We run a chain of limb clinics and fit people who lost a leg above the knee and who stand and walk all day at work.
We need a custom-fit above-knee prosthetic leg with a processor-controlled hydraulic knee, designed first for one reference wearer, a left leg.

1. It carries a wearer of 125 kg and is strong enough to pass ISO 10328 for that mass.
2. The knee resists 100 N m of bending whenever weight is on it: in walking, on stairs and while sitting down.
3. The knee bends to 125 degrees.
4. It changes by itself between firm support and free swing, in 0.4 s at most.
5. It runs 42 hours on a charge. A technician can change the battery without opening the oil system or losing the alignment.
6. If the battery, a cable or the main electronics fail in mid-step, the knee goes to firm support by itself.
7. The wearer's limb ends 71 mm above the knee centre. The knee centre is 524 mm above the floor in a size 43 high sports shoe. We supply a scan of the limb.
8. At fitting, socket and foot each tilt at least 6 degrees every way, and the toes turn at least 20 degrees each way. Modules must exchange with our stock: standard modular pyramids (dome radius 25 mm, four flats at 14 degrees, 17 mm across the top) and 34 mm tube.
9. It is at most 85 mm wide at the knee, to fit work trousers.
10. It weighs at most 4 kg complete, with liner, sock and shoe.
11. It works from -10 to 40 degrees C, in rain and sweat. No swimming.
12. We need 1,500 legs a year, each to a different limb, at a factory cost of 3,500 euros or less.

---

**What the wearer puts into the leg**

125 kg is 1,226 N. With all of it on the ball of the foot, 112 mm ahead of the ankle, the moment is 1,226 × 0.112 = 137 N m, and foot, tube and shin frame have to carry it. For fatigue I take 1,580 N, since the standard's repeated loads exceed body weight.

The 71 mm above the knee centre are the tightest length. The liner takes 3 mm and the socket's floor 6 mm, which leaves 62 mm for two pyramid joints. I put the lower dome's centre on the knee axis itself and the upper one only 26 mm higher. The upper pyramid then ends at 59.5 mm and the socket begins at 62.

**Holding 100 N m in a narrow knee**

A rotary vane round the axle is the shorter choice. At 13 MPa it needs 7.7 cm³ per radian, so a vane 36 mm wide reaches from 11 to about 23.5 mm radius. That runs into the lower dome, whose deck is only 17 mm above the axis, and a vane has to seal along straight edges and corners. A linear damper has only round seals, so I choose that.

The rod's pin sits 24 mm behind and 7 mm above the axis, and the damper's lower pivot is 177 mm below it. The lever is 22.8 mm with the knee straight and 20 mm at 60 degrees, so 100 N m makes 4.4 and 5.0 kN. A 24 mm bore with a 10 mm rod leaves 374 mm², hence 11.7 and 13.3 MPa. The stroke is 34 mm.

A rod on one side only would push out 79 mm² × 34 mm = 2.7 cm³ of oil at every bend. I run the rod through both ends, so the compensator only has to cover temperature and losses. It sweeps 113 mm² × 23.5 mm = 2.7 cm³. The 25 cm³ of oil change by about 25 × 0.00065 × 115 = 1.9 cm³ between -15 and 100 degrees C.

The price of this linkage is a lever that fades: 8.4 mm at 90 degrees and nothing at 107. Holding 100 N m at 90 degrees would take 12 kN and 32 MPa. Instead, two relief valves in the piston open at 15 MPa (23 N on a 1.4 mm seat). Capped at 18 MPa, the rod bears 6.7 kN at most, and I size everything round it for that. The hollow 8 mm rod pin sees 6.7 kN / (2 × 40.6 mm²) = 83 MPa in shear.

**Two valves and a small battery**

Bending and straightening each get their own rotary spool, 8 mm in diameter. Opposed windows balance the oil's side load, so a spool needs about 0.025 N m, nearly all for its O-ring. A catalogue gear motor gives 0.045 N m rated and 0.17 at its peak, and turns the full 105 degrees at 360 degrees a second in 0.29 s. Its gearing holds the setting without current. That keeps the average draw at 35 mA, and a 2,000 mAh cell lasts 2,000 / 35 = 57 hours. One of 1,500 mAh in the same size would last 43, with nothing to spare for cold or age.

In the calf the cell would take the valves' room, so it lies in the hollow knee axle: 18.6 × 53 mm in a 19 mm bore. The frame's ears end 33 mm from the middle and snap-on caps add 4.2 mm, so the knee is 74.4 mm wide.

For a sudden failure the valve board has its own processor and a 220 mF capacitor. From 3.9 down to 1.9 V that stores 0.5 × 0.22 × (15.2 − 3.6) = 1.3 J. Turning both spools takes 2 × 0.025 × 1.83 = 0.09 J before motor losses.

**Head, frame and stops**

The head is milled from 7075 and turns on two sealed needle bearings, each taking about 3.4 kN from the rod. I still have to check that against the rating of the make we buy. A TPU pad over the frame's front ledge ends straightening: about 240 mm² at 14 MPa under 100 N m. Two TPU buffers catch the head's lugs at 125 degrees.

For the frame I weigh a carbon laminate against an aluminium investment casting. The laminate is lighter, but it means lay-up by hand 1,500 times a year plus bonded-in pivots. The cost aim decides for the casting, in A356, with pivot bosses, ledge and ribs cast in; bores, fitting faces and the slit are machined. The hollow widens all the way up so that its core draws. The ears are 6.9 mm thick, and the body tapers into a 40 mm sleeve without a shoulder. A milled collar with two M5 screws squeezes the slit sleeve onto the 34 mm tube, which also sets the toe direction.

**Foot and socket**

The same choice comes up in the foot. Carbon leaves would be lighter and softer; laser-cut, rolled and hardened 42CrMo4 is much cheaper. The toe leaf is 4.76 mm thick and about 61 mm wide at its root, 100 mm from the load: 122,600 N mm / 230 mm³ = 530 MPa nominal. The heel leaf, 3.42 × 56 mm with a 50 mm lever, sees about 565 MPa. At the fatigue load I estimate local peaks near 735 MPa, against a limit of about 750 for peened steel. That is thin, and a broken leaf means a fall: both must become carbon after all, with a clear fatigue margin. Their lay-up, thickness and bows have to be worked out for that and tried in fatigue.

Between foot and tube sits an aluminium receiver with strain gauges on a 34 × 28 mm wall, at 137,000 / 2,084 = 66 MPa.

Every socket differs, so a hand laminate needs a form and a lay-up for each wearer. I print it in PA12 straight from the scan, with a wall of 4 to 6 mm, and bolt and bond it to a cast stainless anchor that is the same for everyone.

**Leads, assembly and service**

The main board lies on the frame's front wall, where a cam on the head moves a magnet toward its angle sensor and away from it. The damper swings through about 11 degrees, so the valve board's lead is tied to the cylinder and crosses to the frame in a loop. The gauges' lead is coiled in the tube; 160 mm pull out, so it can be plugged in with the tube clear of the frame.

The damper is built, filled and closed on the bench, then lowered into the frame and held by two screwed stubs. Head, axle and rod pin follow, then the battery. The clinic clamps the tube, fits adapter and socket, and aligns. To change the cell, the caps are pried off, the lead's grommet is pulled out, the lead is freed from its glue and unplugged, and the cell slides out sideways.

**Check against the brief**

- Strength for 125 kg: missed with the steel leaves, which have 750 / 735, or 2%, in hand against fatigue. With carbon ones the leg is to be tested to ISO 10328. The frame is ordered in T6 and dye-checked, and the leaves, while still steel, are shot peened; without that the margins are gone. The rest isn't shown yet: the rod's 6.7 kN makes 170 MPa in the frame's ears, against a yield of about 200 for A356-T6, and 100 N m at 60 degrees makes about 127 each time. The ears' fatigue, the printed socket and the standard's static loads have to be worked out before release, and the ears thickened if they fall short.
- 100 N m: held by calculation up to about 65 degrees, with the bearings still to be checked; missed beyond. At 90 degrees the knee yields at 47 N m, and near 107 it gives no support, so the wearer sits down the last part on the other leg. That invites a fall: the linkage must be laid out anew, perhaps deeper, to hold 100 N m through the whole bend. The model below doesn't have the new linkage, the carbon leaves or the second motor wires; nobody may walk on it before all three are in.
- 125 degrees: met, also with the socket tilted 6 degrees toward the calf. The frame's rear edge slopes down to 109 mm below the axis; at 7 degrees of tilt the anchor's rear arms still pass it by about 2 mm. A level edge at 93 mm would clear only 3 degrees. If both joints together tilt the socket much further than 7 degrees toward the calf, it meets the frame first, so the fitting instructions must limit the two together to 7 degrees that way.
- Change in 0.4 s: 0.29 s at rated speed. That leaves 0.11 s for sensing the step and for the motors, which start one after the other; to be tested with cold oil.
- 42 hours: met with a fresh cell, at 57 by calculation. The 42 hours take 42 × 35 = 1,470 mAh, so cold and age together may cost the cell 26%; to be tested cold and with an aged cell. Battery change: to be tried by a technician.
- Firm support after a failure: to be tested for the battery, the valve board's lead and the main electronics, above all with a nearly empty cell. Missed for a broken motor lead, which leaves its valve where it stands. Each motor needs a second, separately led pair of wires, and the valve board must go firm once either breaks. Where the board's second plug sits, and how it tells a broken pair beside a whole one, has to be worked out.
- Knee height and limb length: met, at 524 and 71 mm.
- Alignment: met, 7 degrees every way and half a turn of the toes, on standard pyramids and tube.
- Width: met, 74.4 mm.
- Mass: missed. My budget was 3.94 kg; adding up the pieces I estimate 4.3 kg. Steel leaves, steel adapter and cast frame are the cause. Carbon leaves of about 0.2 kg instead of 0.6 bring it to 3.9 kg, but the new linkage may use up the last 0.1: the leg must be weighed again with both.
- Weather: the oil's range is covered. The boards get an acrylic coating, with their plugs masked, but the frame is open behind, so rain is to be tested. So is sweat, which can rust the blackened axle and, where paint chips, the steel leaves; if the axle rusts, it needs plating.
- Cost: not costed; pieces, bought parts and labour still have to be priced at 1,500 legs a year against the 3,500 euros. The cast frame, printed socket and catalogue motors serve it; carbon leaves don't.

The steel foot is also stiff. I estimate 7 mm of give at the ball under full weight, so it returns little energy.

design.py (build123d, millimetres) builds the pieces and their assembly, and ends with product, the parts list, where each made piece names the folder of its shop programs. Its other words: bodies: what moves as one, the first standing still; joins: how the copies of a body hold; joints: a tree, each at 0 in the pose drawn; holds_by: the pair that keeps a setting, or hand, or load; lifted: off the floor for this move; stops: copies that meet at the end of a range; loops: pins that close a linkage; followers: pushed along until they touch; springs: their two ends; cables: drawn only; order: each copy with the way it comes from, and how far; show: about six seconds of the product at work; stands: false if it is held, hung or bolted down; mounted: what a wall, door or bench holds; tube: a soft hose that may be pinched shut; bends: pressed aside as the other moves; carries: the load of its use; yearly: how many are made in a year; spec: the ratings, loads, sizes and flows of such a product; drives: what moves each axis; harnesses: wires and cables with their ends, holds and runs, cut to length. Part 1 of 4:

FILE: design.py
"""Left above-knee prosthesis: suction socket, processor-controlled hydraulic knee, sensor tube and spring foot.

Forward is +y, the inner side is +x, and the tube stands on the z axis.
"""
import functools
import math

from build123d import *


UP, DOWN, INWARD, OUTWARD, FORWARD, BACK = (0, 0, 1), (0, 0, -1), (1, 0, 0), (-1, 0, 0), (0, 1, 0), (0, -1, 0)
ON_BASE = (Align.CENTER, Align.CENTER, Align.MIN)
SIDES, FLIP = (-1, 1), Rot(180, 0, 0)


def polar(r, angle):
    return r * math.cos(math.radians(angle)), r * math.sin(math.radians(angle))


# ---- Skeleton. Heights of knee and socket count from the knee axis; pairs are (y, z).
KNEE_Z = 524
KNEE_RANGE = 125
TOE_OUT, TOE_OUT_RANGE = 5, 180
ALIGN_RANGE = 7
ROD_PIN = (-24, 7)
PIVOT = (2, -177)
DAMPER_LENGTH = math.dist(ROD_PIN, PIVOT)
DAMPER_LEAN = math.degrees(math.atan2(PIVOT[0] - ROD_PIN[0], ROD_PIN[1] - PIVOT[1]))
STROKE = DAMPER_LENGTH - math.hypot(*PIVOT) + math.hypot(*ROD_PIN)
WEARER_KG, KNEE_MOMENT, OIL_BAR = 125, 100, 180
WEARER_N = round(WEARER_KG * 9.81)
LEAD_IN = 0.4
TIGHT = 0.02  # a side, on pressed rings and caps

# ---- Modular prosthetic pyramid and receiver, about the centre of the dome
DOME_R, DECK, DOME_TOP = 25, 17, 21.5
PYRAMID_D, PYRAMID_FLATS, PYRAMID_SLOPE = 21, 17, 14
PYRAMID_FOOT, PYRAMID_TOP, PYRAMID_BORE, PYRAMID_BLEND = 22.5, 33.5, (4, 5), 1
PYRAMID_NECK = PYRAMID_FLATS / 2 - (PYRAMID_TOP - PYRAMID_FOOT) * math.tan(math.radians(PYRAMID_SLOPE))
PYRAMID_CROWN = [(PYRAMID_D / 2, PYRAMID_TOP - 0.5), (PYRAMID_D / 2 - 0.5, PYRAMID_TOP)]
# Those of adapter and foot are one piece with their domes. The knee's has an M16 x 1 stud and a cross pin that bears 90 N m
# It is screwed home in its own head at 60 N m while still round; only then are its flats milled and the pin's hole drilled, so no thread needs timing. The two are numbered and stay a pair.
STUD_D, STUD_END, STUD_SEAT = 16, 11.6, 19
LOCK_PIN_D, LOCK_PIN_L, LOCK_PIN_Z = 4, 30, 15.2
PYRAMID_OUT = [(STUD_D / 2 - 0.7, STUD_END), (STUD_D / 2, STUD_END + 0.7), (STUD_D / 2, STUD_SEAT), (PYRAMID_D / 2, STUD_SEAT), *PYRAMID_CROWN]
PYRAMID_RELIEF = (14.6, STUD_SEAT - 1.5, 1.5, 0.6)  # grooves are (root diameter, lower edge, width), and a fourth figure rounds the root
RECEIVER_BORE, RECEIVER_FOOT, RECEIVER_RIM = 28, 19.5, 17.5
RECEIVER_SEAT = [(math.sqrt(DOME_R ** 2 - RECEIVER_FOOT ** 2), RECEIVER_FOOT), (RECEIVER_BORE / 2, math.sqrt(DOME_R ** 2 - RECEIVER_BORE ** 2 / 4))]
SET_SCREW_D, SET_SCREW_PITCH, SET_SCREW_L, SET_SCREW_Z = 8, 1.25, 16, 29.5  # 5.7 mm of thread hold at full tilt
SET_SCREW_BACK = 1260  # degrees that a screw is backed off for aligning

# ---- Adapter between knee and socket; its lobe lies along its own x
ADAPTER_D, ADAPTER_TOP, ADAPTER_FLOOR, ADAPTER_TURN = 47, 43, 33.5, -45
ADAPTER_WAIST = RECEIVER_FOOT + (ADAPTER_D / 2 - RECEIVER_RIM) / math.tan(math.radians(30))
ADAPTER_THREAD, ADAPTER_CORE = 36, 33  # M36 x 1.5 prosthetic connector and its hole as cast
LOBE_LENGTH, LOBE_WIDTH, LOBE_SCREW_Z, ADAPTER_EDGE = 33, 18, 38, 3
# The ring carries the whole leg, so it has no slit. A set screw in the lobe presses a brass slug into the dome's thread with 4 kN, which holds about 55 N m
LOBE_SCREW_D, LOBE_SCREW_L, LOBE_THREAD, SLUG_D = 6, 10, 12, 4.9
SLUG_L = LOBE_LENGTH - LOBE_SCREW_L - ADAPTER_THREAD / 2
SOCKET_DOME_Z = ADAPTER_TOP - DECK
INSERT_FOOT, INSERT_RIM, INSERT_HOLLOW = ADAPTER_FLOOR - SOCKET_DOME_Z + 2, 17, (25, 6)

# ---- Socket. Rows are (z, x0, x1, y0, y1, fullness)
SOCKET_ROWS = [(55, -16, 14, -10, 20, 2), (62, -33, 29, -22, 39, 2), (72, -47, 42, -30, 56, 2), (88, -60, 53, -38, 71, 2), (110, -69, 62, -45, 82, 2),
               (135, -73, 64, -48, 86, 2), (165, -75, 66, -49, 89, 2), (200, -83, 66, -51, 95, 2),
               (260, -92, 67, -55, 101, 2.1), (335, -100, 68, -59, 107, 2.2)]
LIMB_ROWS = [(68, -22, 18, -8, 32, 2), (75, -41, 36, -23, 51, 2), (88, -54, 47, -32, 65, 2), (110, -64, 57, -40, 77, 2), (135, -68, 59, -43, 81, 2),
             (165, -70, 61, -44, 84, 2), (200, -78, 61, -46, 90, 2), (260, -88, 63, -51, 97, 2.1), (345, -97, 64, -56, 104, 2.2)]
SOCKET_FOOT = 62
# The brim flares outward, most behind, where the ischium sits on it, and ends in a rolled edge; it dips toward the groin
BRIM_FOOT, BRIM_TOP, BRIM_RISE, BRIM_ROLL, BRIM_DIP = 240, 332, 18, 4, 32
BRIM_FLARE = (9, 9, 22, 12)  # outer side, inner side, behind, in front
LINER_WALL, LINER_SEAL, LINER_GRIP = 3, (147, 153), 0.5
LINER_TRIM = [(-110, BRIM_TOP), (-70, BRIM_TOP, 80), (10, BRIM_TOP - BRIM_DIP, 80), (80, BRIM_TOP - BRIM_DIP), (80, 360), (-110, 360)]  # (x, z): cut level with the brim
BOND = 0.2
ANCHOR_D, ANCHOR_WALL, ANCHOR_CUP, ANCHOR_NECK = 42, 2, 66, 56
REAR_ARMS, FRONT_ARM = ((-21, 105), (16, 105)), (-3, 92)  # (x, tip height)
ANCHOR_CUP_AT, ANCHOR_CUP_R, ARM_WIDTH, ARM_TIP_R = (-2, 10), 37, 30, 9
ARM_SCREWS = [((-21, -34, 85), -108, 22), ((16, -33.3, 85), -70, 20), ((-3, 67.4, 83), 90, 38), ((-3, 56, 72), 90, 52)]  # (point, turn, dip)
ARM_SEAT, ARM_HOLE, TEE_SEAT, TEE_BARREL, TEE_FLANGE = 1.9, 5.5, -3.7, (6.5, 3.5), (14, 1)  # from the socket's skin
AIR_VALVE_AT, AIR_VALVE_TURN, AIR_VALVE_DIP = (-58, 25, 83), 10, 24
AIR_SEAT_D, AIR_SEAT_H, AIR_SPIGOT_D, AIR_SPIGOT_L, AIR_THREAD = 31, 10, 25, 4, 20
AIR_SEAT_OUT = [(AIR_SPIGOT_D / 2 - 0.5, -AIR_SPIGOT_L), (AIR_SPIGOT_D / 2, 0.5 - AIR_SPIGOT_L), (AIR_SPIGOT_D / 2, 0), (AIR_SEAT_D / 2, 0),
                (AIR_SEAT_D / 2, AIR_SEAT_H - 1), (AIR_SEAT_D / 2 - 1, AIR_SEAT_H)]
AIR_SEAT_IN = [(AIR_THREAD / 2, -AIR_SPIGOT_L), (AIR_THREAD / 2, 6.5), (10.5, 7), (10.5, AIR_SEAT_H - 0.5), (11, AIR_SEAT_H)]
AIR_KNOB_D, AIR_KNOB_TOP, AIR_WEB = 34, 19, (13, 16.5)
AIR_PLUG_OUT = [(AIR_THREAD / 2 - 1, -2), (AIR_THREAD / 2, -1), (AIR_THREAD / 2, AIR_SEAT_H), (AIR_KNOB_D / 2 - 1, AIR_SEAT_H), (AIR_KNOB_D / 2, AIR_SEAT_H + 1),
                (AIR_KNOB_D / 2, AIR_KNOB_TOP - 2), (AIR_KNOB_D / 2 - 2, AIR_KNOB_TOP)]
AIR_PLUG_GROOVE = (17.7, AIR_SEAT_H - 3, 3)
AIR_BORE, AIR_RECESS, AIR_STEM, AIR_VENT_D, AIR_VENT_R = 13, 16, 3, 2, 4.5

# ---- Knee head
HEAD_HALF, LUG_HALF, LUG_GAP, LUG_R, LUG_FLOOR = 25, 19, 12.4, 10, -14.5
HUB_R, CAM_HALF, CAM_AT = 16, 9, (1.5, 2)  # the eccentric band is the angle sensor's cam: 0.035 mm a degree at full extension, 4 mm in all
CAM_R = HUB_R + math.hypot(*CAM_AT) + 0.2
NOSE_FRONT, NOSE_UNDER, NOSE_CORNER = 35, 8.8, 10
HEAD_FILLET, HEAD_BORE = 5, 23
BEARING_BORE, BEARING_D, BEARING_L, BEARING_SEAT, BEARING_SEAL = 22, 28, 14, 15.4, 2  # HK2214 RS, seal outward
PIN_D, PIN_L, PIN_BORE, PRESS = 8, 37, 3.5, 0.03
PIN_OUT = [(PIN_D / 2 - 0.4, -PIN_L / 2), (PIN_D / 2, 1 - PIN_L / 2), (PIN_D / 2, PIN_L / 2 - 1), (PIN_D / 2 - 0.4, PIN_L / 2)]
WASHER_D, WASHER_BORE, WASHER_T, WASHER_SPIGOT = 31, 22.6, 1, 1.2  # the spigot centres it in the bearing seat
WASHER_OUT = [(BEARING_D / 2 - 0.4, -WASHER_SPIGOT), (BEARING_D / 2 - 0.06, 0.4 - WASHER_SPIGOT), (BEARING_D / 2 - 0.06, 0), (WASHER_D / 2, 0), (WASHER_D / 2, WASHER_T)]

FRAME_ROWS = [(-236, -19.3, 19.3, -19.3, 19.3, 2), (-222, -20.7, 20.7, -20.7, 20.7, 2), (-214, -21.5, 21.5, -21.5, 21.5, 2),
              (-177, -24.5, 24.5, -33, 24, 2.7), (-152, -26, 26, -40, 25, 3), (-127, -28, 28, -45.5, 26, 3), (-93, -30, 30, -50, 27, 3),
              (-57, -31, 31, -51, 30, 3.2), (-26, -32, 32, -51, 34, 3.8), (0, -32.5, 32.5, -51, 36, 4.2), (20, -32.5, 32.5, -51, 36, 4.2)]
ROOM_ROWS = [(-209, -15, 15, -15, 15, 2), (-196, -19.5, 19.5, -22.5, 19.5, 2.3), (-177, -21.5, 21.5, -30.8, 21.8, 2.7), (-152, -23.2, 23.2, -38, 23, 3), (-127, -25.2, 25.2, -43.5, 24, 3),
             (-93, -26.9, 26.9, -47.7, 25, 3), (-57, -27.7, 27.7, -48.5, 28, 3.2), (-26, -27.9, 27.9, -49, 31.8, 3.8), (0, -28, 28, -49.3, 33.4, 4.2), (30, -28.2, 28.2, -49.6, 34, 4.3)]
LEDGE, FRAME_EDGE = 6, 1.5
FRAME_SIDE = [(45, -270), (45, LEDGE + 0.5), (22, LEDGE + 0.5), (10, DECK, 17), (-21, DECK, 17), (-11, -50, 50), (-60, -128), (-60, -270)]  # the rear slope lets a tilted socket bend fully
EAR_IN, EAR_OUT = HEAD_HALF + WASHER_T + 0.1, 33
EAR_POCKET = (-30, 21, -17)  # rear, front and floor of the cut that faces the ears
EAR_RIB = [(EAR_IN + 4, -26), (EAR_IN - 0.5, -19, 6), (EAR_IN - 0.5, 15, 6), (EAR_IN + 4, 22)]  # (x, y): carries each ear's thickness down the side wall
TUBE_STOP, COLLAR_TOP, FRAME_FOOT = -196, -214, -266
# The body runs into the sleeve without a shoulder, on a taper of 1 in 10 under the collar.
SLEEVE_D, SLEEVE_TOP, SLEEVE_FLARE, CORED_BORE, SLIT = 40, -231, 1.5, 33, 2
SLIT_TOP, SLIT_END = -206, 3.5
STOP_IN, STOP_HALF, STOP_TOP = 11.5, 12, -189  # two steps under the pivot bosses, on which the tube's end bears
BOSS_D, BOSS_IN, STUB_SEAT, STUB_THREAD, STUB_RECESS = 18, 14.7, 23, 12, 14.5
STUB_HEAD = STUB_RECESS - 0.06  # a pilot, which keeps the stub from tilting
PILLAR_D, PILLAR_AT, PILLAR_CORNER = 10, (17.5, 28), 1.2
BUMPER_D, BUMPER_POCKET, BUMPER_T = 7, 4, NOSE_UNDER - LEDGE + 0.2  # the pad bears on 240 mm2 of ledge: 14 MPa at 100 N m
# The head's lugs end the bending in two cradles behind the pillars: 180 mm2, 23 MPa at 100 N m
BENT_PIN = polar(math.hypot(*ROD_PIN), math.degrees(math.atan2(ROD_PIN[1], ROD_PIN[0])) + KNEE_RANGE)
BUFFER_AT, BUFFER_SIZE, BUFFER_HOLE = (16.5, PILLAR_AT[1] - PILLAR_D / 2, BENT_PIN[1]), (8, 14), (5, 5)
LEAD_R, LEAD_ANGLE, LEAD_HOLE = 19.5, -10, 5.5  # the battery lead's way under the cap's tail
GROMMET_L, GROMMET_BORE, GROMMET_FLANGE, GROMMET_SLIT = 7.5, 3.6, (6.4, 0.6), 1.2
CAP_R, CAP_TAIL_R, CAP_H, CAP_WALL, CAP_SPIGOT = 14.7, 4.5, 4.2, 1.1, 3

# ---- Hollow axle with the battery
AXLE_BORE, AXLE_FLANGE, AXLE_SEAT = 19, 25, 22.5  # the larger seat lets the raceways pass the outer ear untouched
AXLE_ENDS, AXLE_STEP = (-EAR_OUT - 1, EAR_OUT + 2.6), -EAR_IN - 0.2
AXLE_GROOVE = (21.2, EAR_OUT + 0.05, 1.3)  # a snap ring, so that nothing draws the ears together
AXLE_OUT = [(AXLE_FLANGE / 2 - 0.3, AXLE_ENDS[0]), (AXLE_FLANGE / 2, AXLE_ENDS[0] + 0.3), (AXLE_FLANGE / 2, -EAR_OUT), (AXLE_SEAT / 2, -EAR_OUT), (AXLE_SEAT / 2, AXLE_STEP - 0.5),
            (BEARING_BORE / 2, AXLE_STEP), (BEARING_BORE / 2, AXLE_ENDS[1] - LEAD_IN), (BEARING_BORE / 2 - LEAD_IN, AXLE_ENDS[1])]
AXLE_IN = [(AXLE_BORE / 2 + 0.8, AXLE_ENDS[0]), (AXLE_BORE / 2, AXLE_ENDS[0] + 0.8), (AXLE_BORE / 2, AXLE_ENDS[1] - 0.8), (AXLE_BORE / 2 + LEAD_IN, AXLE_ENDS[1])]
CAP_BARB, CAP_CATCH, CAP_GAP, CAP_NOTCH, CAP_RIB = 0.25, 1.7, 9, (5, 0.8), 6.8
CAP_GROOVES = [(AXLE_BORE + 0.9, z, 1.5) for z in (CAP_CATCH - EAR_OUT, EAR_OUT - CAP_CATCH - 1.5)]
CELL_D, CELL_L, CELL_PAD_T, CELL_PAD_BORE = 18.6, 53, 5, 9
STUB_TIP, STUB_SHOULDER, STUB_TOP, JOURNAL_D, STUB_KEY, STUB_KEY_DEPTH = 6.8, 14.1, 25.4, 7.97, 5, 5
STUB_OUT = [(JOURNAL_D / 2 - 0.5, STUB_TIP), (JOURNAL_D / 2, STUB_TIP + 0.8), (JOURNAL_D / 2, STUB_SHOULDER, 0.5), (STUB_THREAD / 2 - 0.8, STUB_SHOULDER),
            (STUB_THREAD / 2, STUB_SHOULDER + 0.8), (STUB_THREAD / 2, STUB_SEAT), (STUB_HEAD / 2, STUB_SEAT), (STUB_HEAD / 2, STUB_TOP - 1), (STUB_HEAD / 2 - 1.5, STUB_TOP)]
STUB_RELIEF = (10.6, STUB_SEAT - 2, 2)

# ---- Clamp collar
COLLAR_D, COLLAR_BORE, COLLAR_EDGE = 45, SLEEVE_D + 0.3, 1.5
CLAMP_WIDTH, CLAMP_BACK, CLAMP_SPAN, CLAMP_EDGE = 22, -30.5, (-262, -229), 6
CLAMP_SCREW_Y, CLAMP_SCREW_Z, CLAMP_SEAT = -25, (-237, -254), 6

# ---- Damper, about its lower pivot
# Through rod, 374 mm2 of piston: between 0 and 60 degrees, 100 N m at the knee make 4 to 5 kN and 11 to 13.5 MPa. The lever fades toward sitting, with dead centre at 107 degrees.
# Relief valves in the piston, one each way, open at 150 bar and pass a fall at under 180. So the rod bears 6.7 kN at most, at any angle, and the frame's ears 170 MPa.
# Each chamber drains through its spool into a low-pressure gallery and refills from it through a check valve, so no working pressure pushes a spool endwise.
# The 25 cm3 of oil are not drawn, and the check and relief balls, which the oil lifts, stay on their seats
CYLINDER_D, BORE_D, ROD_D = 29, 24, 10
CYLINDER_TOP, BORE_FLOOR = 126, 41
STEM_HALF, STEM_R, STEM_TOP, TAIL_BORE = 13, 9, 36, 11
BLOCK_FOOT, BLOCK_STEP, BLOCK_TOP, BLOCK_BACK = 55, 100, 120, -28
VALVE_X, VALVE_Y, VALVE_WALL = 10, -20, 6.5
VALVE_D, VALVE_RANGE, SPOOL_LAND = 8, 105, 4.5
PASSAGE_D, PORT_D, LOWER_PORT, UPPER_PORT, PORT_END = 4, 4.2, 63, 111, 4
PORT_PLUG = (5, 3)  # set against the step of its counterbore
GALLERY_D, GALLERY_Z, FILLER_D, FILLER_RING = 4.2, 78, 5, (7.5, 5.2, 1)
FILLER_SEAT, FILLER_FACE = (0.5 - VALVE_X - VALVE_WALL, VALVE_Y, GALLERY_Z), 8
SPOOL_PORTS = [(-VALVE_X, LOWER_PORT), (VALVE_X, UPPER_PORT)]
PORTS = [*SPOOL_PORTS, (-VALVE_X, UPPER_PORT), (0, LOWER_PORT)]
CHECKS = [((-VALVE_X, VALVE_Y, BLOCK_TOP), DOWN), ((0, VALVE_Y, BLOCK_FOOT), UP)]
CHECK_D, CHECK_DEPTH, BALL_D = 7, 18, 5.5
PLUG_THREAD, PLUG_L, PLUG_NOSE, PLUG_KEY = 8, 5.5, 12, 3  # M8 x 1; the nose stops the ball after 2.3 mm
PLUG_OUT = [(PLUG_THREAD / 2 - 0.5, 0), (PLUG_THREAD / 2, 0.5), (PLUG_THREAD / 2, PLUG_L - 0.5), (PLUG_THREAD / 2 - 0.5, PLUG_L), (1.8, PLUG_L), (1.8, PLUG_NOSE - 0.3), (1.5, PLUG_NOSE)]
# The compensator runs in a boss on the inner side, oil above it and air below. It is drawn at 20 degrees C, where an M2 rod through the vent holds it for filling.
# It takes in 1.3 cm3, which is oil at 100 degrees, and gives 1.35: 0.55 for oil at -15 degrees and 0.8 for what the seals lose.
STORE_AT, STORE_D, STORE_DEPTH, STORE_WALL, STORE_BLEND = (17.5, -11.5), 12, 43, 1, 7.3
STORE_PORT, STORE_PORT_D, STORE_PORT_DEPTH = (11, 96.5), 2.5, 16.5  # reaches the gallery through the hollow extension spool
COMPENSATOR_AT, COMPENSATOR_H, COMPENSATOR_NOSE, COMPENSATOR_TAP = 12, 6, 17, 4
COMPENSATOR_R, COMPENSATOR_PILOT = STORE_D / 2 - 0.05, 4.5
RING_H, VENT_D = 2.5, 2.4
MOUTH_D, MOUTH_FOOT, GLAND_PITCH = 24.7, 109, 1  # the wider mouth lets the piston's ring pass the upper ports untouched
GLAND_THREAD, GLAND_THREAD_FOOT, GLAND_FOOT, GLAND_CAP, GLAND_TOP, GLAND_NOSE = 27, 118, 113, 130, 136, 18
SEAL_D, SEAL_H, SEAL_ROOM, KEEPER_D, KEEPER_H = 18, 5, 5.5, 19, 1.5
GUIDE_D, GUIDE_L, GUIDE_SEAT, WIPER_D, WIPER_H = 12, 10, 10.7, 14, 3
GLAND_SEAL_Z, FLOOR_SEAL_Z = GLAND_FOOT + KEEPER_H + SEAL_ROOM, BORE_FLOOR - KEEPER_H - SEAL_ROOM
GLAND_R = MOUTH_D / 2 - 0.03
GLAND_OUT = [(GLAND_R - 0.4, GLAND_FOOT), (GLAND_R, GLAND_FOOT + 0.6), (GLAND_R, 119.4), (GLAND_THREAD / 2, 120.6), (GLAND_THREAD / 2, CYLINDER_TOP),
             (CYLINDER_D / 2, CYLINDER_TOP), (CYLINDER_D / 2, GLAND_CAP - 1), (CYLINDER_D / 2 - 1, GLAND_CAP), (GLAND_NOSE / 2, GLAND_CAP),
             (GLAND_NOSE / 2, GLAND_TOP - 1), (GLAND_NOSE / 2 - 1, GLAND_TOP)]
GLAND_IN = [(KEEPER_D / 2 + 0.3, GLAND_FOOT), (KEEPER_D / 2, GLAND_FOOT + 0.3), (KEEPER_D / 2, GLAND_FOOT + KEEPER_H), (SEAL_D / 2, GLAND_FOOT + KEEPER_H), (SEAL_D / 2, GLAND_SEAL_Z),
            (GUIDE_D / 2, GLAND_SEAL_Z), (GUIDE_D / 2, GLAND_SEAL_Z + GUIDE_L), (TAIL_BORE / 2, GLAND_SEAL_Z + GUIDE_L), (TAIL_BORE / 2, GLAND_TOP - WIPER_H),
            (WIPER_D / 2, GLAND_TOP - WIPER_H), (WIPER_D / 2, GLAND_TOP - 0.3), (WIPER_D / 2 + 0.3, GLAND_TOP)]
GLAND_GROOVE, GLAND_RELIEF = (22.3, 114.8, 2), (25.6, CYLINDER_TOP - 1.5, 1.5)
SPANNER_D, SPANNER_R, SPANNER_DEPTH = 2.5, 11.2, 2
KEEPER_OUT = [(KEEPER_D / 2 - 0.2, 0), (KEEPER_D / 2 + TIGHT, 0.4), (KEEPER_D / 2 + TIGHT, KEEPER_H)]
PISTON_FOOT, PISTON_TOP, PISTON_D, PISTON_BORE = 100, 110, 23.8, 7
PISTON_OUT = [(PISTON_D / 2 - 0.4, PISTON_FOOT), (PISTON_D / 2, PISTON_FOOT + 0.4), (PISTON_D / 2, PISTON_TOP - 0.4), (PISTON_D / 2 - 0.4, PISTON_TOP)]
PISTON_GROOVE, BAND_GROOVE, GLIDE_RING = (19.1, 101.7, 2.2), (21, 105.5, 3), (BORE_D - 0.02, 22.1, 2)
RELIEF_R, RELIEF_SEAT, RELIEF_BALL, RELIEF_BORE, RELIEF_DEPTH, RELIEF_NOTCH = 7, 1.4, 2.5, 3.5, 8.5, 4.5
RELIEF_THREAD, RELIEF_PITCH, RELIEF_TAP, RELIEF_SCREW_L, RELIEF_KEY, RELIEF_KEY_DEPTH = 4, 0.5, 3.5, 2.5, 1.5, 2
RELIEF_OUT = [(RELIEF_THREAD / 2 - 0.3, 0), (RELIEF_THREAD / 2, 0.3), (RELIEF_THREAD / 2, RELIEF_SCREW_L - 0.3), (RELIEF_THREAD / 2 - 0.3, RELIEF_SCREW_L)]
RELIEFS = [((0, RELIEF_R, PISTON_TOP), DOWN), ((0, -RELIEF_R, PISTON_FOOT), UP)]
# Pilots on the piston and on the seat keep the return spring 1.5 mm off the bore.
SPRING_PILOT_R, SPRING_PILOT_H, SEAT_D, PISTON_RECESS = 8.4, 4, 22, ROD_D + 0.2
SPRING_PILOT = [(SPRING_PILOT_R, 0), (SPRING_PILOT_R, SPRING_PILOT_H - 1.5), (SPRING_PILOT_R - 0.6, SPRING_PILOT_H)]
PISTON_PILOT = [(r, PISTON_FOOT - z) for r, z in SPRING_PILOT[::-1]]
SEAT_OUT = [(SEAT_D / 2 - 0.2, -KEEPER_H), (SEAT_D / 2 + TIGHT, 0.4 - KEEPER_H), (SEAT_D / 2 + TIGHT, 0), *SPRING_PILOT]
EYE_R, EYE_WIDTH, EYE_BLEND, BUSH_D = 9, 12, 3, 10
ROD_TIP, ROD_R = 91, (ROD_D - 0.03) / 2
ROD_TOP = DAMPER_LENGTH - math.sqrt((EYE_R + EYE_BLEND) ** 2 - (ROD_R + EYE_BLEND) ** 2)
ROD_OUT = [(2.2, ROD_TIP), (3, ROD_TIP + 0.8), (3, PISTON_FOOT + 1), (PISTON_BORE / 2 - 0.02, PISTON_FOOT + 1.5), (PISTON_BORE / 2 - 0.02, PISTON_TOP), (ROD_R - 0.35, PISTON_TOP),
           (ROD_R, PISTON_TOP + 1.5), (ROD_R, ROD_TOP)]
ROD_RELIEF = (4.7, PISTON_FOOT - 1, 2)
TAIL_FOOT, TAIL_THREAD, TAIL_KEY = 23, 11, 5
TAIL_OUT = [(ROD_R - 0.8, TAIL_FOOT), (ROD_R, TAIL_FOOT + 2), (ROD_R, PISTON_FOOT - 0.3), (ROD_R - 0.3, PISTON_FOOT)]
SPOOL_R, SPOOL_STEM, SPOOL_FOOT, SPOOL_SCREW_Z, SHAFT_D = (VALVE_D - 0.015) / 2, 6, 46.2, 51, 3  # ground to match its bore
SPOOL_GROOVE, SPOOL_BORE, SPOOL_DRAIN, SPOOL_SOCKET = (6.4, 56.4, 1.3), 4.5, 3.2, 9.5
SPOOL_WAISTS = [(6.6, z - 3, 6) for z in (GALLERY_Z, STORE_PORT[1])]
# Heights from the port. The upper ring leads its pressure round to the equal pocket behind the spool, so no side load is left; the lower ring drains the O-ring.
SPOOL_WINDOW, SPOOL_RINGS = -1.1, ((6.6, 1.4, 1.1), (6.6, -3.9, 1.3))
# Each window trails a notch, (degrees behind it, depth). Together they leave 0.4 mm2 at 60 degrees, 0.13 at 80, 0.05 at 90 and none at 100;
# under 100 N m the knee then yields 250, 80, 30 and 2 degrees a second.
NOTCH, NOTCH_FOOT, NOTCH_WIDTH = ((20, 0.7), (48, 0.17), (69, 0)), -0.7, 0.4
SPOOL_SCREW_TURN = 135  # from the back, so that a key reaches each screw past the barrel
COMPENSATOR_OUT = [(COMPENSATOR_R - 0.3, 0), (COMPENSATOR_R, 0.3), (COMPENSATOR_R, COMPENSATOR_H - 0.3), (COMPENSATOR_R - 0.3, COMPENSATOR_H),
                   (COMPENSATOR_PILOT, COMPENSATOR_H), (COMPENSATOR_PILOT, COMPENSATOR_NOSE - 1), (COMPENSATOR_PILOT - 0.6, COMPENSATOR_NOSE)]
COMPENSATOR_GROOVE = (9.4, 3, 2)
RING_OUT = [(STORE_D / 2 - 0.2, 0), (STORE_D / 2 + TIGHT, 0.5), (STORE_D / 2 + TIGHT, RING_H)]  # the spool plate laps its rim
PLATE_T, PLATE_FRONT, PLATE_SCREW, PLATE_SCREW_DEPTH, PLATE_HOLE = 1.21, -14.8, (5, -25.4), 6.5, 2.2
MOTOR_Z, MOTOR_W, MOTOR_T, MOTOR_GEARS, MOTOR_CAN, MOTOR_TAGS = 45, 12, 10, 9, 15, 8  # N20 gear motor
# Each gearhead lies in a slot of the cradle, whose walls take its torque: 20 N at the stall. A film of elastic glue takes up the play and the shaft's run-out.
CRADLE_HALF, CRADLE_SPAN, CRADLE_DECK, CRADLE_GAP, CRADLE_BORE = 16.4, (-27.4, -13.5), (47.3, 48.8), 0.1, 9.6
CRADLE_WELL, CRADLE_WELL_R, CRADLE_FOOT = (18, 10), 2.5, 3.8  # the well opens the way to the two screws
MAGNET_D, MAGNET_H, MAGNET_Z = 9, 2, 47
MAGNET_FLAT, MAGNET_TURN = 2.5, -VALVE_RANGE / 2  # the flat clocks the poles: the field at the sensor passes zero in mid range
# Springs: wire, outer diameter, active coils, free length, fitted length
RETURN_SPRING = (2, 21, 8.5, 78, PISTON_FOOT - BORE_FLOOR)  # ends ground, shot peened; 53 N with the knee straight, against some 35 N of seal friction
COMPENSATOR_SPRING = (0.9, 11.2, 7, 44.5, STORE_DEPTH - RING_H - COMPENSATOR_AT - COMPENSATOR_H)  # 9 to 29 N, against 6 N of O-ring drag
BALL_DEPTH = CHECK_DEPTH + 0.3 * (CHECK_D - PASSAGE_D) - math.sqrt(BALL_D ** 2 - PASSAGE_D ** 2) / 2
CHECK_SPRING = (0.4, 5.4, 6, 11.5, BALL_DEPTH - PLUG_L - math.sqrt(BALL_D ** 2 - 4.6 ** 2) / 2)
RELIEF_BALL_DEPTH = RELIEF_DEPTH + 0.3 * (RELIEF_BORE - RELIEF_SEAT) - math.sqrt(RELIEF_BALL ** 2 - RELIEF_SEAT ** 2) / 2
RELIEF_SPRING = (0.6, 3.1, 4.5, 6, RELIEF_BALL_DEPTH - RELIEF_SCREW_L - math.sqrt(RELIEF_BALL ** 2 - 1.9 ** 2) / 2)  # 23 N, set by its screw on the test bench
CASE_HALF, CASE_SPAN, CASE_RIM, CASE_BACK, CASE_WALL, CASE_KNEE = 18.4, (13, 102), -15, -33, 1.4, 36
CASE_SCREW_Z, CASE_SCREW_DEPTH, CASE_TAB = 110, 7, 2
SERVO_BOARD, SERVO_BOARD_Z, SERVO_PEGS, PEG_HOLE = (26, 55, 0.8), 42, ((-10, 16), (10, 37.5)), 2.2
PEG_D, PEG_DEPTH = 2, 2.5  # the pegs go on through the board, and dowel the case to the valve block
PEG_MOUTHS = [(-x, BLOCK_BACK, SERVO_BOARD_Z + y) for x, y in SERVO_PEGS]
RESERVE, RESERVE_AT = (21, 14, 2.2), (0, 47.5)

# ---- Main board and angle sensor, on the front wall: y up the wall, z into the frame.
WALL_AT, WALL_LEAN = (32.5, -1.6), 2.4
HOLDER_WIDTH, HOLDER_SPAN, HOLDER_T, GUIDE_TOP = 23, (-33, 5.5), 2.6, 12
HOLDER_SCREWS, HOLDER_SEAT = [(s * 8.6, y) for y in (1.5, -22) for s in SIDES], 1.6
BOARD_LIFT, BOSS_OD, PILOT = 5.5, 4.6, 1.7
MAIN_BOARD, MAIN_BOARD_Y = (20, 144, 1), -150
CHARGE_Y, CHARGE_D, CHARGE_H, WINDOW_D, WINDOW_BOSS, WINDOW_FACE = -30, 8, 5, 10, 15, 3.5
CHARGE_PINS, BOARD_HOLE, BOARD_WASHER = 2.2, 2.4, (6, 2.7, 0.5)
BOARD_SCREWS = [(s * 7, CHARGE_Y) for s in SIDES]  # beside the charge socket, so that its plug does not bend the board
TETHER_Y, TETHER_D, COVER_TAB = -15, 3, 5
MAIN_HOLES = [(x, y - MAIN_BOARD_Y) for x, y in BOARD_SCREWS]
BOARD_PAD, BOARD_PAD_Y = (12, 20, 3), (-135, -90)  # squeezed to 2
# The rod magnet points straight at the Hall sensor: 86 mT with the knee straight, 2 mT or 14 mV less for each degree of stance, and 13 mT fully bent.
HALL, HALL_PITCH, HALL_LEAD, HALL_HOLE, HALL_PADS_Y = (4, 3.15, 1.52), 1.27, 0.4, 0.65, -8
SLIDER_D, SLIDER_L, SLIDER_POCKET, SLIDER_FLOOR, SLIDER_SKIN, SLIDER_MAGNET = 7, 9, 5, 3.5, 1, (3, 8)
SLIDER_FACE = (WALL_AT[0] - CAM_AT[0]) * math.cos(math.radians(WALL_LEAN)) + (CAM_AT[1] - WALL_AT[1]) * math.sin(math.radians(WALL_LEAN)) - CAM_R
SLIDER_SPRING = (0.35, 4.6, 7, 15, SLIDER_FACE - SLIDER_FLOOR - HOLDER_T)

# ---- Beeper carrier under the damper
CARRIER_R, CARRIER_L, CARRIER_WALL, CARRIER_FLANGE, CARRIER_SEAT = 13, 66, 1.5, 2, 28  # its sockets lie 6 mm inside the frame's mouth
CARRIER_TOP = TUBE_STOP + CARRIER_FLANGE
SIGNAL_BOARD, SIGNAL_SCREWS = (25, 60, 0.8), ((-7, 11), (7, 51))
BEEPER_AT, VIBRATOR_AT = (-6, 53.5), (6, 16)

# The toe leaf ends just ahead of the ball (y = 112), and the shell's foam forms the toes. Under the wearer's weight the ball gives 7 mm and the heel 5 mm.
# Under a greater load each leaf rolls onto its bow, which shortens the lever.
SPRING_WIDTH, TOE_Z, TOE_TOP, TOE_LEAF, HEEL_LEAF = 48, 30, 105, 4.76, 3.42
STACK_BACK, PAD_T, PAD_CORNER, BOLT_HOLE, SPACER_D = -40, 3, 2, 6.6, 13
TOE_UNDER = TOE_TOP - TOE_LEAF
HEEL_END, HEEL_FRONT, HEEL_R, HEEL_CORNER, HEEL_WIDTH = -47, 12, 31, 3, 56
HEEL_TOP, STACK_FRONT = TOE_UNDER - PAD_T, HEEL_FRONT - HEEL_R
HEEL_Z = HEEL_TOP - 2 * HEEL_R
ANKLE_PAD = [(s * SPRING_WIDTH / 2, y, PAD_CORNER) for s, y in ((-1, STACK_BACK), (1, STACK_BACK), (1, STACK_FRONT), (-1, STACK_FRONT))]
TOE_ROOT, TOE_BOW, TOE_SLOPE, TOE_TIP, TOE_SLOT, TOE_SPLIT, TOE_CORNER = 12, 38.5, 77, 130, 8, 18, 14  # two bows of this inner radius lead from the root down to the sole
TOE_EDGE = [(20, STACK_BACK, 6), (31, TOE_ROOT, 20), (24, 38, 100), (18, 95, 40), (SPRING_WIDTH / 2, 110, 20), (SPRING_WIDTH / 2, TOE_TIP, TOE_CORNER)]  # (x, y): as wide as the moment asks
FOOT_PLATE, FOOT_PLATE_FRONT, FOOT_BOLTS, FOOT_BOLT_L, BOLT_HEAD = (42, 6), 20, ((-11, -29), (11, -29)), 25, 13.44
ANKLE_Z = TOE_TOP + FOOT_PLATE[1] - DECK
FOOT_ROWS = [(22, -37, 37, -72, 180, 2.6, 0.14), (32, -41, 41, -77, 186, 2.6, 0.14), (44, -40, 40, -78, 178, 2.7, 0.13), (58, -38, 38, -78, 144, 2.9, 0.08),
             (78, -35, 35, -75, 98, 3, 0), (94, -33, 33, -71, 66, 3, 0), (110, -32, 32, -66, 48, 2.7, 0), (134, -30, 30, -59, 36, 2.2, 0),
             (156, -28, 28, -50, 25, 2.1, 0), (174, -21, 21, -30, 19, 2, 0)]  # the last figure widens the front
SOLE_LINE = [(-110, HEEL_Z - 6), (0, HEEL_Z - 6), (90, TOE_Z - 6), (220, TOE_Z - 6)]
SHELL_TOP, SHELL_GRIP, WELL_BACK, WELL_FRONT, ARCH_END, TUNNEL_SLOPE, TUNNEL_ROOF, HEEL_LIP = 90, 0.5, -74, 33, 83, 23, 30, 12

# ---- Sensor tube: 34 mm prosthetic tube
TUBE_D, TUBE_BORE, TUBE_SEAT = 34, 28.6, 29
SENSOR_D, SENSOR_BORE, SENSOR_SHOULDER, SENSOR_TOP, SENSOR_BLEND, GAUGE_Z = 50, 17, 62, 120, 1.5, 46
# The toe's 137 N m make 66 MPa in the smooth measuring wall, 34 x 28, and 70 MPa in the spigot.
# The spigot, two diameters long, is pressed 0.05 tight into the bored tube. Its 14 MPa of grip outweigh the 11 that this moment makes at its ends.
# Two spring pins on the neutral axis, drilled after pressing, keep the foot from turning or leaving
SPIGOT_R, SPIGOT_MOUTH, SPIGOT_TAPER = (TUBE_SEAT + 0.05) / 2, 21, 30
TUBE_PIN, TUBE_PIN_Z = (3, 10), 10
SENSOR_OUT = [(RECEIVER_RIM, RECEIVER_FOOT), (SENSOR_D / 2, RECEIVER_FOOT + 1), (SENSOR_D / 2, 34), (TUBE_D / 2, 40, 10), (TUBE_D / 2, SENSOR_SHOULDER),
              (SPIGOT_R, SENSOR_SHOULDER, SENSOR_BLEND), (SPIGOT_R, SENSOR_TOP - 2), (SPIGOT_R - 0.5, SENSOR_TOP)]
SENSOR_IN = [*RECEIVER_SEAT, (RECEIVER_BORE / 2, 53, 4), (SENSOR_BORE / 2, 59), (SENSOR_BORE / 2, SENSOR_TOP - SPIGOT_TAPER), (SPIGOT_MOUTH / 2, SENSOR_TOP - 0.5), (SPIGOT_MOUTH / 2 + 0.5, SENSOR_TOP)]
TUBE_LENGTH = KNEE_Z + TUBE_STOP - ANKLE_Z - SENSOR_SHOULDER
TUBE_OUT = [(TUBE_D / 2 - 0.02, 0), (TUBE_D / 2 - 0.02, TUBE_LENGTH - 1), (TUBE_D / 2 - 0.4, TUBE_LENGTH)]
TUBE_IN = [(TUBE_SEAT / 2 + SENSOR_BLEND - 0.3, 0), (TUBE_SEAT / 2, SENSOR_BLEND), (TUBE_SEAT / 2, SENSOR_TOP - SENSOR_SHOULDER),
           (TUBE_BORE / 2, SENSOR_TOP - SENSOR_SHOULDER + 3), (TUBE_BORE / 2, TUBE_LENGTH)]
TICKS, TICK_CUTTER, TICK_DEPTH, TICK_SWEEP = range(40, 120, 5), 3.175, 0.15, 22  # shallow and round-bottomed, as they lie on the most stretched fibre
TICK_CENTRE = TICK_SWEEP - TICK_CUTTER / 2 + TICK_DEPTH - TUBE_OUT[0][0]

# ---- Shoe and sock
SHOE_ROWS = [(-2, -49, 49, -95, 196, 2.4, 0.06), (16, -50, 50, -96, 206, 2.4, 0.06), (34, -49, 49, -95, 206, 2.4, 0.07), (52, -47, 47, -93, 188, 2.4, 0.08),
             (66, -44, 44, -91, 150, 2.5, 0.05), (84, -41, 41, -88, 106, 2.6, 0), (98, -39, 39, -84, 74, 2.6, 0), (114, -37, 37, -78, 57, 2.5, 0),
             (134, -35, 35, -70, 46, 2.2, 0), (156, -33, 33, -60, 34, 2.1, 0), (180, -27, 27, -42, 23, 2, 0)]
SOCK_T = 1
TREAD = [(-110, -5), (-110, 0), (10, 0), (30, 4, 20), (50, 0), (140, 0, 150), (215, 16), (215, -5)]
OUTSOLE = [(-110, -6), (-110, 12), (-92, 12), (-80, 17, 6), (-68, 4, 6), (20, 5, 4), (17, 52, 6), (44, 38, 15), (60, 6, 6), (76, 6, 12), (92, 13, 12), (108, 6, 12),
           (126, 14, 12), (142, 8, 12), (162, 19, 12), (178, 15, 12), (215, 26), (215, -6)]
QUARTER = [(-110, 116), (-76, 118), (-64, 129, 8), (-36, 116, 25), (-6, 122, 20), (30, 140, 1), (-24, 78, 3), (46, 99, 4), (68, 77, 6), (104, 74, 20), (146, 62), (160, 90), (160, 190), (-110, 190)]
SHOE_TOP = [(-110, 148), (-8, 148, 10), (8, 177, 6), (60, 177), (60, 200), (-110, 200)]
STRAP_WIDTH, STRAP_SPAN, AIR_WINDOW = 22, (50, 146), (-29, 15, 42, 12)
PANEL_SEAMS = [((0, 83), (-8, 66), (-10, 46)), ((-56, 100), (-70, 70), (-63, 45)), ((-28, 83), (-44, 88), (-60, 90)), ((-12, 67), (-38, 70), (-67, 72)), ((-13, 58), (-36, 55), (-61, 49))]
MIDSOLE_SEAM, WINDOW_SEAM = [(-89, 54), (-85, 40), (-79, 34), (-70, 41), (-56, 38), (-31, 42), (-5, 41), (4, 54), (20, 60), (48, 44), (66, 24), (92, 20), (140, 21), (192, 31)], ((0, 12), (-30, 30), (-60, 12))
SHOE_VENTS, SEAM = [(99, 56), (86, 62), (72, 66), (58, 71), (46, 79)], 2
LACING = [(124, 76), (100, 85), (78, 95), (62, 107), (52, 120)]

# ---- Where the sub-assemblies lie
KNEE = Pos(0, 0, KNEE_Z)
AXLE = KNEE * Rot(0, 90, 0)
DAMPER = KNEE * Pos(0, *PIVOT) * Rot(DAMPER_LEAN, 0, 0)
ON_WALL = Pos(0, *WALL_AT) * Rot(90 - WALL_LEAN, 0, 0)
WALL = KNEE * ON_WALL
ADAPTER = KNEE * Rot(0, 0, ADAPTER_TURN)
SOCKET_DOME = KNEE * Pos(0, 0, SOCKET_DOME_Z)
ON_SOCKET = Pos(AIR_VALVE_AT) * Rot(0, 0, -AIR_VALVE_TURN) * Rot(0, -90 - AIR_VALVE_DIP, 0)
AIR_VALVE = KNEE * ON_SOCKET
ON_ARMS = [Pos(at) * Rot(0, 0, angle) * Rot(0, 90 + dip, 0) for at, angle, dip in ARM_SCREWS]
FOOT = Rot(0, 0, TOE_OUT)
ANKLE = FOOT * Pos(0, 0, ANKLE_Z)
SIGNAL = KNEE * Pos(0, 0, CARRIER_TOP - CARRIER_L) * Rot(90, 0, 0)
SERVO = DAMPER * Pos(0, CASE_BACK + CASE_WALL, SERVO_BOARD_Z) * Rot(0, 0, 180) * Rot(90, 0, 0)


# ---- Sketches and features
def facing(at, way):
    return Plane(at, z_dir=way).location


def point(place, *at):
    return list((place * Pos(*at)).position)


def direction(place, *way):
    return list((place * Pos(*way)).position - place.position)


def outline(points, plane=Plane.XY):
    """A closed outline; a third figure rounds that corner."""
    with BuildSketch(plane) as sketch:
        with BuildLine():
            Polyline(*[p[:2] for p in points], close=True)
        make_face()
        for p in points:
            if len(p) > 2:
                fillet(sketch.vertices().sort_by_distance((p[0], p[1], 0))[0], p[2])
    face = sketch.sketch.face()
    return face if face.normal_at().dot(plane.z_dir) > 0 else -face


def turn(outside, inside=0):
    """Revolves (radius, z) outlines about z; the inside is an outline or a bore's diameter."""
    if not isinstance(inside, list):
        inside = [(inside / 2, outside[0][1]), (inside / 2, outside[-1][1])]
    revolve(outline(outside + inside[::-1], Plane.XZ), Axis.Z)


def disc(d, z0, z1, at=(0, 0), mode=Mode.ADD):
    with Locations((*at, z0)):
        Cylinder(d / 2, z1 - z0, align=ON_BASE, mode=mode)


def block(x, y, z, mode=Mode.ADD):
    with Locations((x[0], y[0], z[0])):
        Box(x[1] - x[0], y[1] - y[0], z[1] - z[0], align=Align.MIN, mode=mode)


def between(z0, z1):
    block((-300, 300), (-300, 300), (z0, z1), Mode.INTERSECT)


def across(points, mode):
    extrude(outline(points, Plane.YZ), 70, both=True, mode=mode)


def groove(root, z, width, *blend):
    revolve(outline([(root / 2, z, *blend), (40, z), (40, z + width), (root / 2, z + width, *blend)], Plane.XZ), Axis.Z, mode=Mode.SUBTRACT)


def drill(at, way, d, depth, lead=0, pointed=False):
    """A hole from a point along a direction, with a lead-in chamfer and a flat or 118 degree end."""
    mouth = [(d / 2 + lead, 0), (d / 2, lead)] if lead else [(d / 2, 0)]
    side = outline([(0, 0), *mouth, (d / 2, depth), (0, depth + 0.3 * d * pointed)], Plane.XZ)
    add(facing(at, way) * Solid.revolve(side, 360, Axis.Z), mode=Mode.SUBTRACT)


def hex_socket(flats, top, depth):
    with BuildSketch(Plane.XY.offset(top)) as key:
        RegularPolygon(flats / 2, 6, major_radius=False)
    extrude(key.sketch, -depth, mode=Mode.SUBTRACT)


def oval(z, x0, x1, y0, y1, fullness, egg=0, dip=0):
    points = []
    for k in range(32):
        c, s = polar(1, 360 * (k + 5) / 32)
        r = (abs(c) ** fullness + abs(s) ** fullness) ** (-1 / fullness)
        inward = min(max((c + 0.8) / 1.25, 0), 1)
        points.append(Vector((x0 + x1) / 2 + (x1 - x0) / 2 * r * c * (1 + egg * r * s), (y0 + y1) / 2 + (y1 - y0) / 2 * r * s, z - dip * inward ** 2 * (3 - 2 * inward)))
    return Wire([Edge.make_spline(points, periodic=True, parameters=list(range(33)))])


def ovals(rows, wall, count):
    """Ovals at even steps on a smooth skin through the rows; wall moves it inward."""
    steps = [math.hypot(b[0] - a[0], max(abs(v - u) for u, v in zip(a[1:5], b[1:5]))) for a, b in zip(rows, rows[1:])]
    rates = [[(v - u) / h for u, v in zip(a, b)] for a, b, h in zip(rows, rows[1:], steps)]
    slopes = [rates[0], *([2 * p * q / (p + q) if p * q > 0 else 0 for p, q in zip(a, b)] for a, b in zip(rates, rates[1:])), rates[-1]]
    even, wires = [], []
    for i in range(count):
        s, k = i * sum(steps) / (count - 1), 0
        while k < len(steps) - 1 and s > steps[k]:
            s, k = s - steps[k], k + 1
        t, h = s / steps[k], steps[k]
        even.append([(1 + 2 * t) * (1 - t) ** 2 * a + t * (1 - t) ** 2 * h * p + t * t * (3 - 2 * t) * b + t * t * (t - 1) * h * q
                     for a, b, p, q in zip(rows[k], rows[k + 1], slopes[k], slopes[k + 1])])
    for k, row in enumerate(even):
        a, b = even[max(k - 1, 0)], even[min(k + 1, count - 1)]
        sides = [row[i] + wall * math.hypot(1, (b[i] - a[i]) / (b[0] - a[0])) * (1 if i % 2 else -1) for i in range(1, 5)]
        wires.append(oval(row[0], *sides, *row[5:]))
    return wires


def hull(rows, wall=0, count=20):
    return Solid.make_loft(ovals(rows, wall, count))


def dome(foot=DECK):
    """The spherical seat under a pyramid."""
    with BuildSketch(Plane.XZ) as side:
        Circle(DOME_R)
        with Locations((0, foot)):
            Rectangle(DOME_R, DOME_TOP - foot, align=Align.MIN, mode=Mode.INTERSECT)
    revolve(side.sketch, Axis.Z)


def pyramid(side=((PYRAMID_D / 2, DOME_TOP), *PYRAMID_CROWN)):
    turn(list(side))
    flank = outline([(PYRAMID_NECK, PYRAMID_FOOT, PYRAMID_BLEND), (15, PYRAMID_FOOT), (15, PYRAMID_TOP), (PYRAMID_FLATS / 2, PYRAMID_TOP)], Plane.XZ)
    for k in range(4):
        extrude(Rot(0, 0, 90 * k) * flank, 15, both=True, mode=Mode.SUBTRACT)


def set_screws(first=0):
    """The outer ends of a receiver's four screws, each square to its flat of the pyramid."""
    flat = PYRAMID_FLATS / 2 - (PYRAMID_TOP - SET_SCREW_Z) * math.tan(math.radians(PYRAMID_SLOPE))
    return [Rot(0, 0, first + 90 * k) * Pos(flat, 0, SET_SCREW_Z) * Rot(0, 90 + PYRAMID_SLOPE, 0) * Pos(0, 0, SET_SCREW_L) for k in range(4)]


def set_screw_holes(first=0, lift=0):
    for place in set_screws(first):
        with Locations(Pos(0, 0, lift) * place):
            Cylinder(SET_SCREW_D / 2, 24, mode=Mode.SUBTRACT)

def teardrop(plane, less=0, angle=0):
    """The axis cap's outline: a disc on the knee axis and a tail over the battery lead."""
    big, small = CAP_R - less, CAP_TAIL_R - less
    tangent = math.degrees(math.acos((big - small) / LEAD_R))
    (a, b), (c, d) = polar(big, tangent), polar(small, tangent)
    with BuildSketch() as sketch:
        with BuildLine():
            ThreePointArc((a, b), (-big, 0), (a, -b))
            Line((a, -b), (LEAD_R + c, -d))
            ThreePointArc((LEAD_R + c, -d), (LEAD_R + small, 0), (LEAD_R + c, d))
            Line((LEAD_R + c, d), (a, b))
        make_face()
    return plane.location * Rot(0, 0, angle) * sketch.sketch.face()


# ---- Socket
def brim_ovals():
    """Up the inside of the flare, round the rolled edge and down the outside."""
    start, (low, high) = BRIM_TOP - BRIM_RISE, LIMB_ROWS[-2:]
    wall = [(z, 0) for z in range(BRIM_FOOT + 10, start, 10)]
    inside = [(start + BRIM_RISE * sin, 1 - cos, 0) for cos, sin in (polar(1, a) for a in range(0, 91, 15))]
    edge = [(BRIM_TOP - BRIM_ROLL + up, 1, out) for up, out in (polar(BRIM_ROLL, a) for a in (45, 90, 135))]
    outside = [(start + (BRIM_RISE + BRIM_ROLL) * sin - 3 * BRIM_ROLL, 1 - cos, BRIM_ROLL * cos) for cos, sin in (polar(1, a) for a in range(90, 0, -15))]
    wires = []
    for z, share, out in [(*p, 0) for p in wall] + inside + edge + outside + [(*p, BRIM_ROLL) for p in wall[-2::-1]]:
        _, *sides, fullness = (a + (b - a) * (z - low[0]) / (high[0] - low[0]) for a, b in zip(low, high))
        sides = [side + s * (share * flare + out) for side, s, flare in zip(sides, 2 * SIDES, BRIM_FLARE)]
        wires.append(oval(z, *sides, fullness, dip=BRIM_DIP * min((z - BRIM_FOOT) / (wall[-2][0] - BRIM_FOOT), 1)))
    return wires


def make_socket():
    inside, outside = ([wire for wire in ovals(rows, 0, 28) if wire.center().Z < BRIM_FOOT] for rows in (LIMB_ROWS, SOCKET_ROWS))
    with BuildPart() as boss:
        with Locations(ON_SOCKET * Pos(0, 0, -5)):
            Cylinder(AIR_SEAT_D / 2, 10)
        add(hull(LIMB_ROWS, -1, 28), mode=Mode.SUBTRACT)
    with BuildPart() as socket:
        add(Solid.make_loft(inside + brim_ovals() + outside[::-1]))
        between(SOCKET_FOOT, 400)
        add(boss.part)
        with Locations(ON_SOCKET):
            Cylinder(AIR_SEAT_D / 2 + 0.5, 10, align=ON_BASE, mode=Mode.SUBTRACT)
            Cylinder(AIR_SPIGOT_D / 2 + 0.1, 30, mode=Mode.SUBTRACT)
        with Locations(*ON_ARMS):
            disc(TEE_BARREL[0] + BOND, TEE_SEAT, 2, mode=Mode.SUBTRACT)
            disc(TEE_FLANGE[0] + 2 * BOND, TEE_SEAT - 6, TEE_SEAT, mode=Mode.SUBTRACT)
    return socket.part


def make_liner():
    """Its ring seals on the socket's wall, above the air valve."""
    with BuildPart() as seal:
        add(hull(LIMB_ROWS, -LINER_GRIP, 28))
        between(*LINER_SEAL)
    with BuildPart() as hollow:
        add(hull(LIMB_ROWS, LINER_WALL, 28))
        between(LIMB_ROWS[0][0] + LINER_WALL, 400)
    with BuildPart() as liner:
        add(hull(LIMB_ROWS, 0.05, 28))
        extrude(outline(LINER_TRIM, Plane.XZ), 150, both=True, mode=Mode.SUBTRACT)
        add(seal.part)
        add(hollow.part, mode=Mode.SUBTRACT)
    return liner.part


def anchor_layer(offset, foot):
    with BuildPart() as layer:
        add(hull(SOCKET_ROWS, -offset, 28))
        between(foot, 120)
    return layer.part


def anchor_outside():
    with BuildPart() as outside:
        add(anchor_layer(BOND + ANCHOR_WALL, ANCHOR_NECK))
        with Locations(*ON_ARMS):  # flats under the screw heads
            disc(ARM_WIDTH, ARM_SEAT, 5, mode=Mode.SUBTRACT)
    return outside.part


def anchor_reach():
    """What the anchor covers of the socket: its cup and three arms."""
    with BuildPart() as reach:
        with Locations((*ANCHOR_CUP_AT, ANCHOR_CUP - 20)):
            Cone(ANCHOR_CUP_R + 20, ANCHOR_CUP_R - 20, 40, align=ON_BASE)
        for (x, tip), depth in ((REAR_ARMS[0], 90), (REAR_ARMS[1], 90), (FRONT_ARM, -90)):
            arm = [(x - ARM_WIDTH / 2, ANCHOR_NECK - 1), (x + ARM_WIDTH / 2, ANCHOR_NECK - 1), (x + ARM_TIP_R, tip, ARM_TIP_R), (x - ARM_TIP_R, tip, ARM_TIP_R)]
            extrude(outline(arm, Plane.XZ.offset(-8)), depth)
    return reach.part


def anchor_ring():
    with BuildPart() as ring:
        turn([(RECEIVER_RIM, SOCKET_DOME_Z + RECEIVER_FOOT), (ANCHOR_D / 2, SOCKET_DOME_Z + RECEIVER_FOOT + 1.5), (ANCHOR_D / 2, SOCKET_FOOT - 1)])
    return ring.part


def anchor_bore():
    with BuildPart() as bore:
        turn([(r, SOCKET_DOME_Z + z) for r, z in RECEIVER_SEAT] + [(RECEIVER_BORE / 2, SOCKET_FOOT - BOND)])
    return bore.part


def make_anchor():
    with BuildPart() as anchor:
        add(anchor_outside())
        add(anchor_reach(), mode=Mode.INTERSECT)
        add(anchor_layer(BOND, SOCKET_FOOT - BOND), mode=Mode.SUBTRACT)
        add(anchor_ring())
        add(anchor_bore(), mode=Mode.SUBTRACT)
        set_screw_holes(lift=SOCKET_DOME_Z)
        with Locations(*ON_ARMS):
            Cylinder(ARM_HOLE / 2, 8, mode=Mode.SUBTRACT)
    return anchor.part


def make_air_valve_seat():
    with BuildPart() as seat:
        turn(AIR_SEAT_OUT, AIR_SEAT_IN)
    return seat.part


def make_air_valve_plug():
    with BuildPart() as plug:
        turn(AIR_PLUG_OUT, AIR_STEM)
        groove(*AIR_PLUG_GROOVE)
        disc(AIR_BORE, AIR_PLUG_OUT[0][1], AIR_WEB[0], mode=Mode.SUBTRACT)
        disc(AIR_RECESS, AIR_WEB[1], AIR_KNOB_TOP, mode=Mode.SUBTRACT)
        for k in range(3):
            disc(AIR_VENT_D, *AIR_WEB, polar(AIR_VENT_R, 120 * k), Mode.SUBTRACT)
    return plug.part


def make_air_valve_disc():
    """An umbrella that lets air out of the socket and none in; its stem is 0.2 short, which draws it onto its seat."""
    low, high = AIR_WEB
    with BuildPart() as umbrella:
        turn([(1, low - 2.5), (1.9, low - 0.3), (1.9, low + 0.2), (AIR_STEM / 2, low + 0.2), (AIR_STEM / 2, high), (7, high), (7, high + 0.6), (2, high + 1.6)])
    return umbrella.part


# ---- Adapters
def make_pyramid():
    with BuildPart() as stud:
        pyramid(PYRAMID_OUT)
        groove(*PYRAMID_RELIEF)
        drill((0, 0, PYRAMID_TOP), DOWN, *PYRAMID_BORE, pointed=True)
        drill((0, -STUD_D, LOCK_PIN_Z), FORWARD, LOCK_PIN_D, 2 * STUD_D)
    return stud.part


def adapter_plan():
    with BuildSketch() as plan:
        Circle(ADAPTER_D / 2)
        Rectangle(LOBE_LENGTH, LOBE_WIDTH, align=(Align.MIN, Align.CENTER))
        fillet(plan.vertices().filter_by(lambda v: v.X > 1), 5)
    return plan.sketch


def adapter_casting():
    side = [(-ADAPTER_D, ADAPTER_WAIST), (LOBE_LENGTH, ADAPTER_WAIST, ADAPTER_EDGE), (LOBE_LENGTH, ADAPTER_TOP), (-ADAPTER_D, ADAPTER_TOP)]
    with BuildPart() as casting:
        extrude(Pos(0, 0, ADAPTER_WAIST) * adapter_plan(), ADAPTER_TOP - ADAPTER_WAIST)
        fillet(casting.edges().group_by(Axis.Z)[-1], ADAPTER_EDGE)
        extrude(outline(side, Plane.XZ), ADAPTER_D, both=True, mode=Mode.INTERSECT)
        turn([(RECEIVER_RIM, RECEIVER_FOOT), (ADAPTER_D / 2, ADAPTER_WAIST)], [*RECEIVER_SEAT, (RECEIVER_BORE / 2, ADAPTER_WAIST)])
        disc(RECEIVER_BORE, ADAPTER_WAIST, ADAPTER_TOP, mode=Mode.SUBTRACT)
        disc(ADAPTER_CORE, ADAPTER_FLOOR, ADAPTER_TOP, mode=Mode.SUBTRACT)
        fillet(casting.edges().sort_by_distance((0, ADAPTER_CORE / 2, ADAPTER_FLOOR))[0], 1)
    return casting.part


def make_adapter():
    mouth = (LOBE_LENGTH, 0, LOBE_SCREW_Z)
    with BuildPart() as adapter:
        add(adapter_casting())
        drill((0, 0, ADAPTER_TOP), DOWN, ADAPTER_THREAD, ADAPTER_TOP - ADAPTER_FLOOR, LEAD_IN)
        set_screw_holes(-ADAPTER_TURN)
        drill(mouth, OUTWARD, SLUG_D + 0.1, LOBE_LENGTH)
        drill(mouth, OUTWARD, LOBE_SCREW_D, LOBE_THREAD)
    return adapter.part


def make_thread_slug():
    with BuildPart() as slug:
        disc(SLUG_D, 0, SLUG_L)
    return slug.part


def make_adapter_dome():
    rim = math.sqrt(DOME_R ** 2 - INSERT_RIM ** 2)
    with BuildPart() as insert:
        turn([(INSERT_RIM, INSERT_FOOT), (ADAPTER_THREAD / 2, INSERT_FOOT + 1), (ADAPTER_THREAD / 2, DECK), (INSERT_RIM, rim)])
        dome(rim)
        pyramid()
        drill((0, 0, INSERT_FOOT), UP, *INSERT_HOLLOW)
    return insert.part
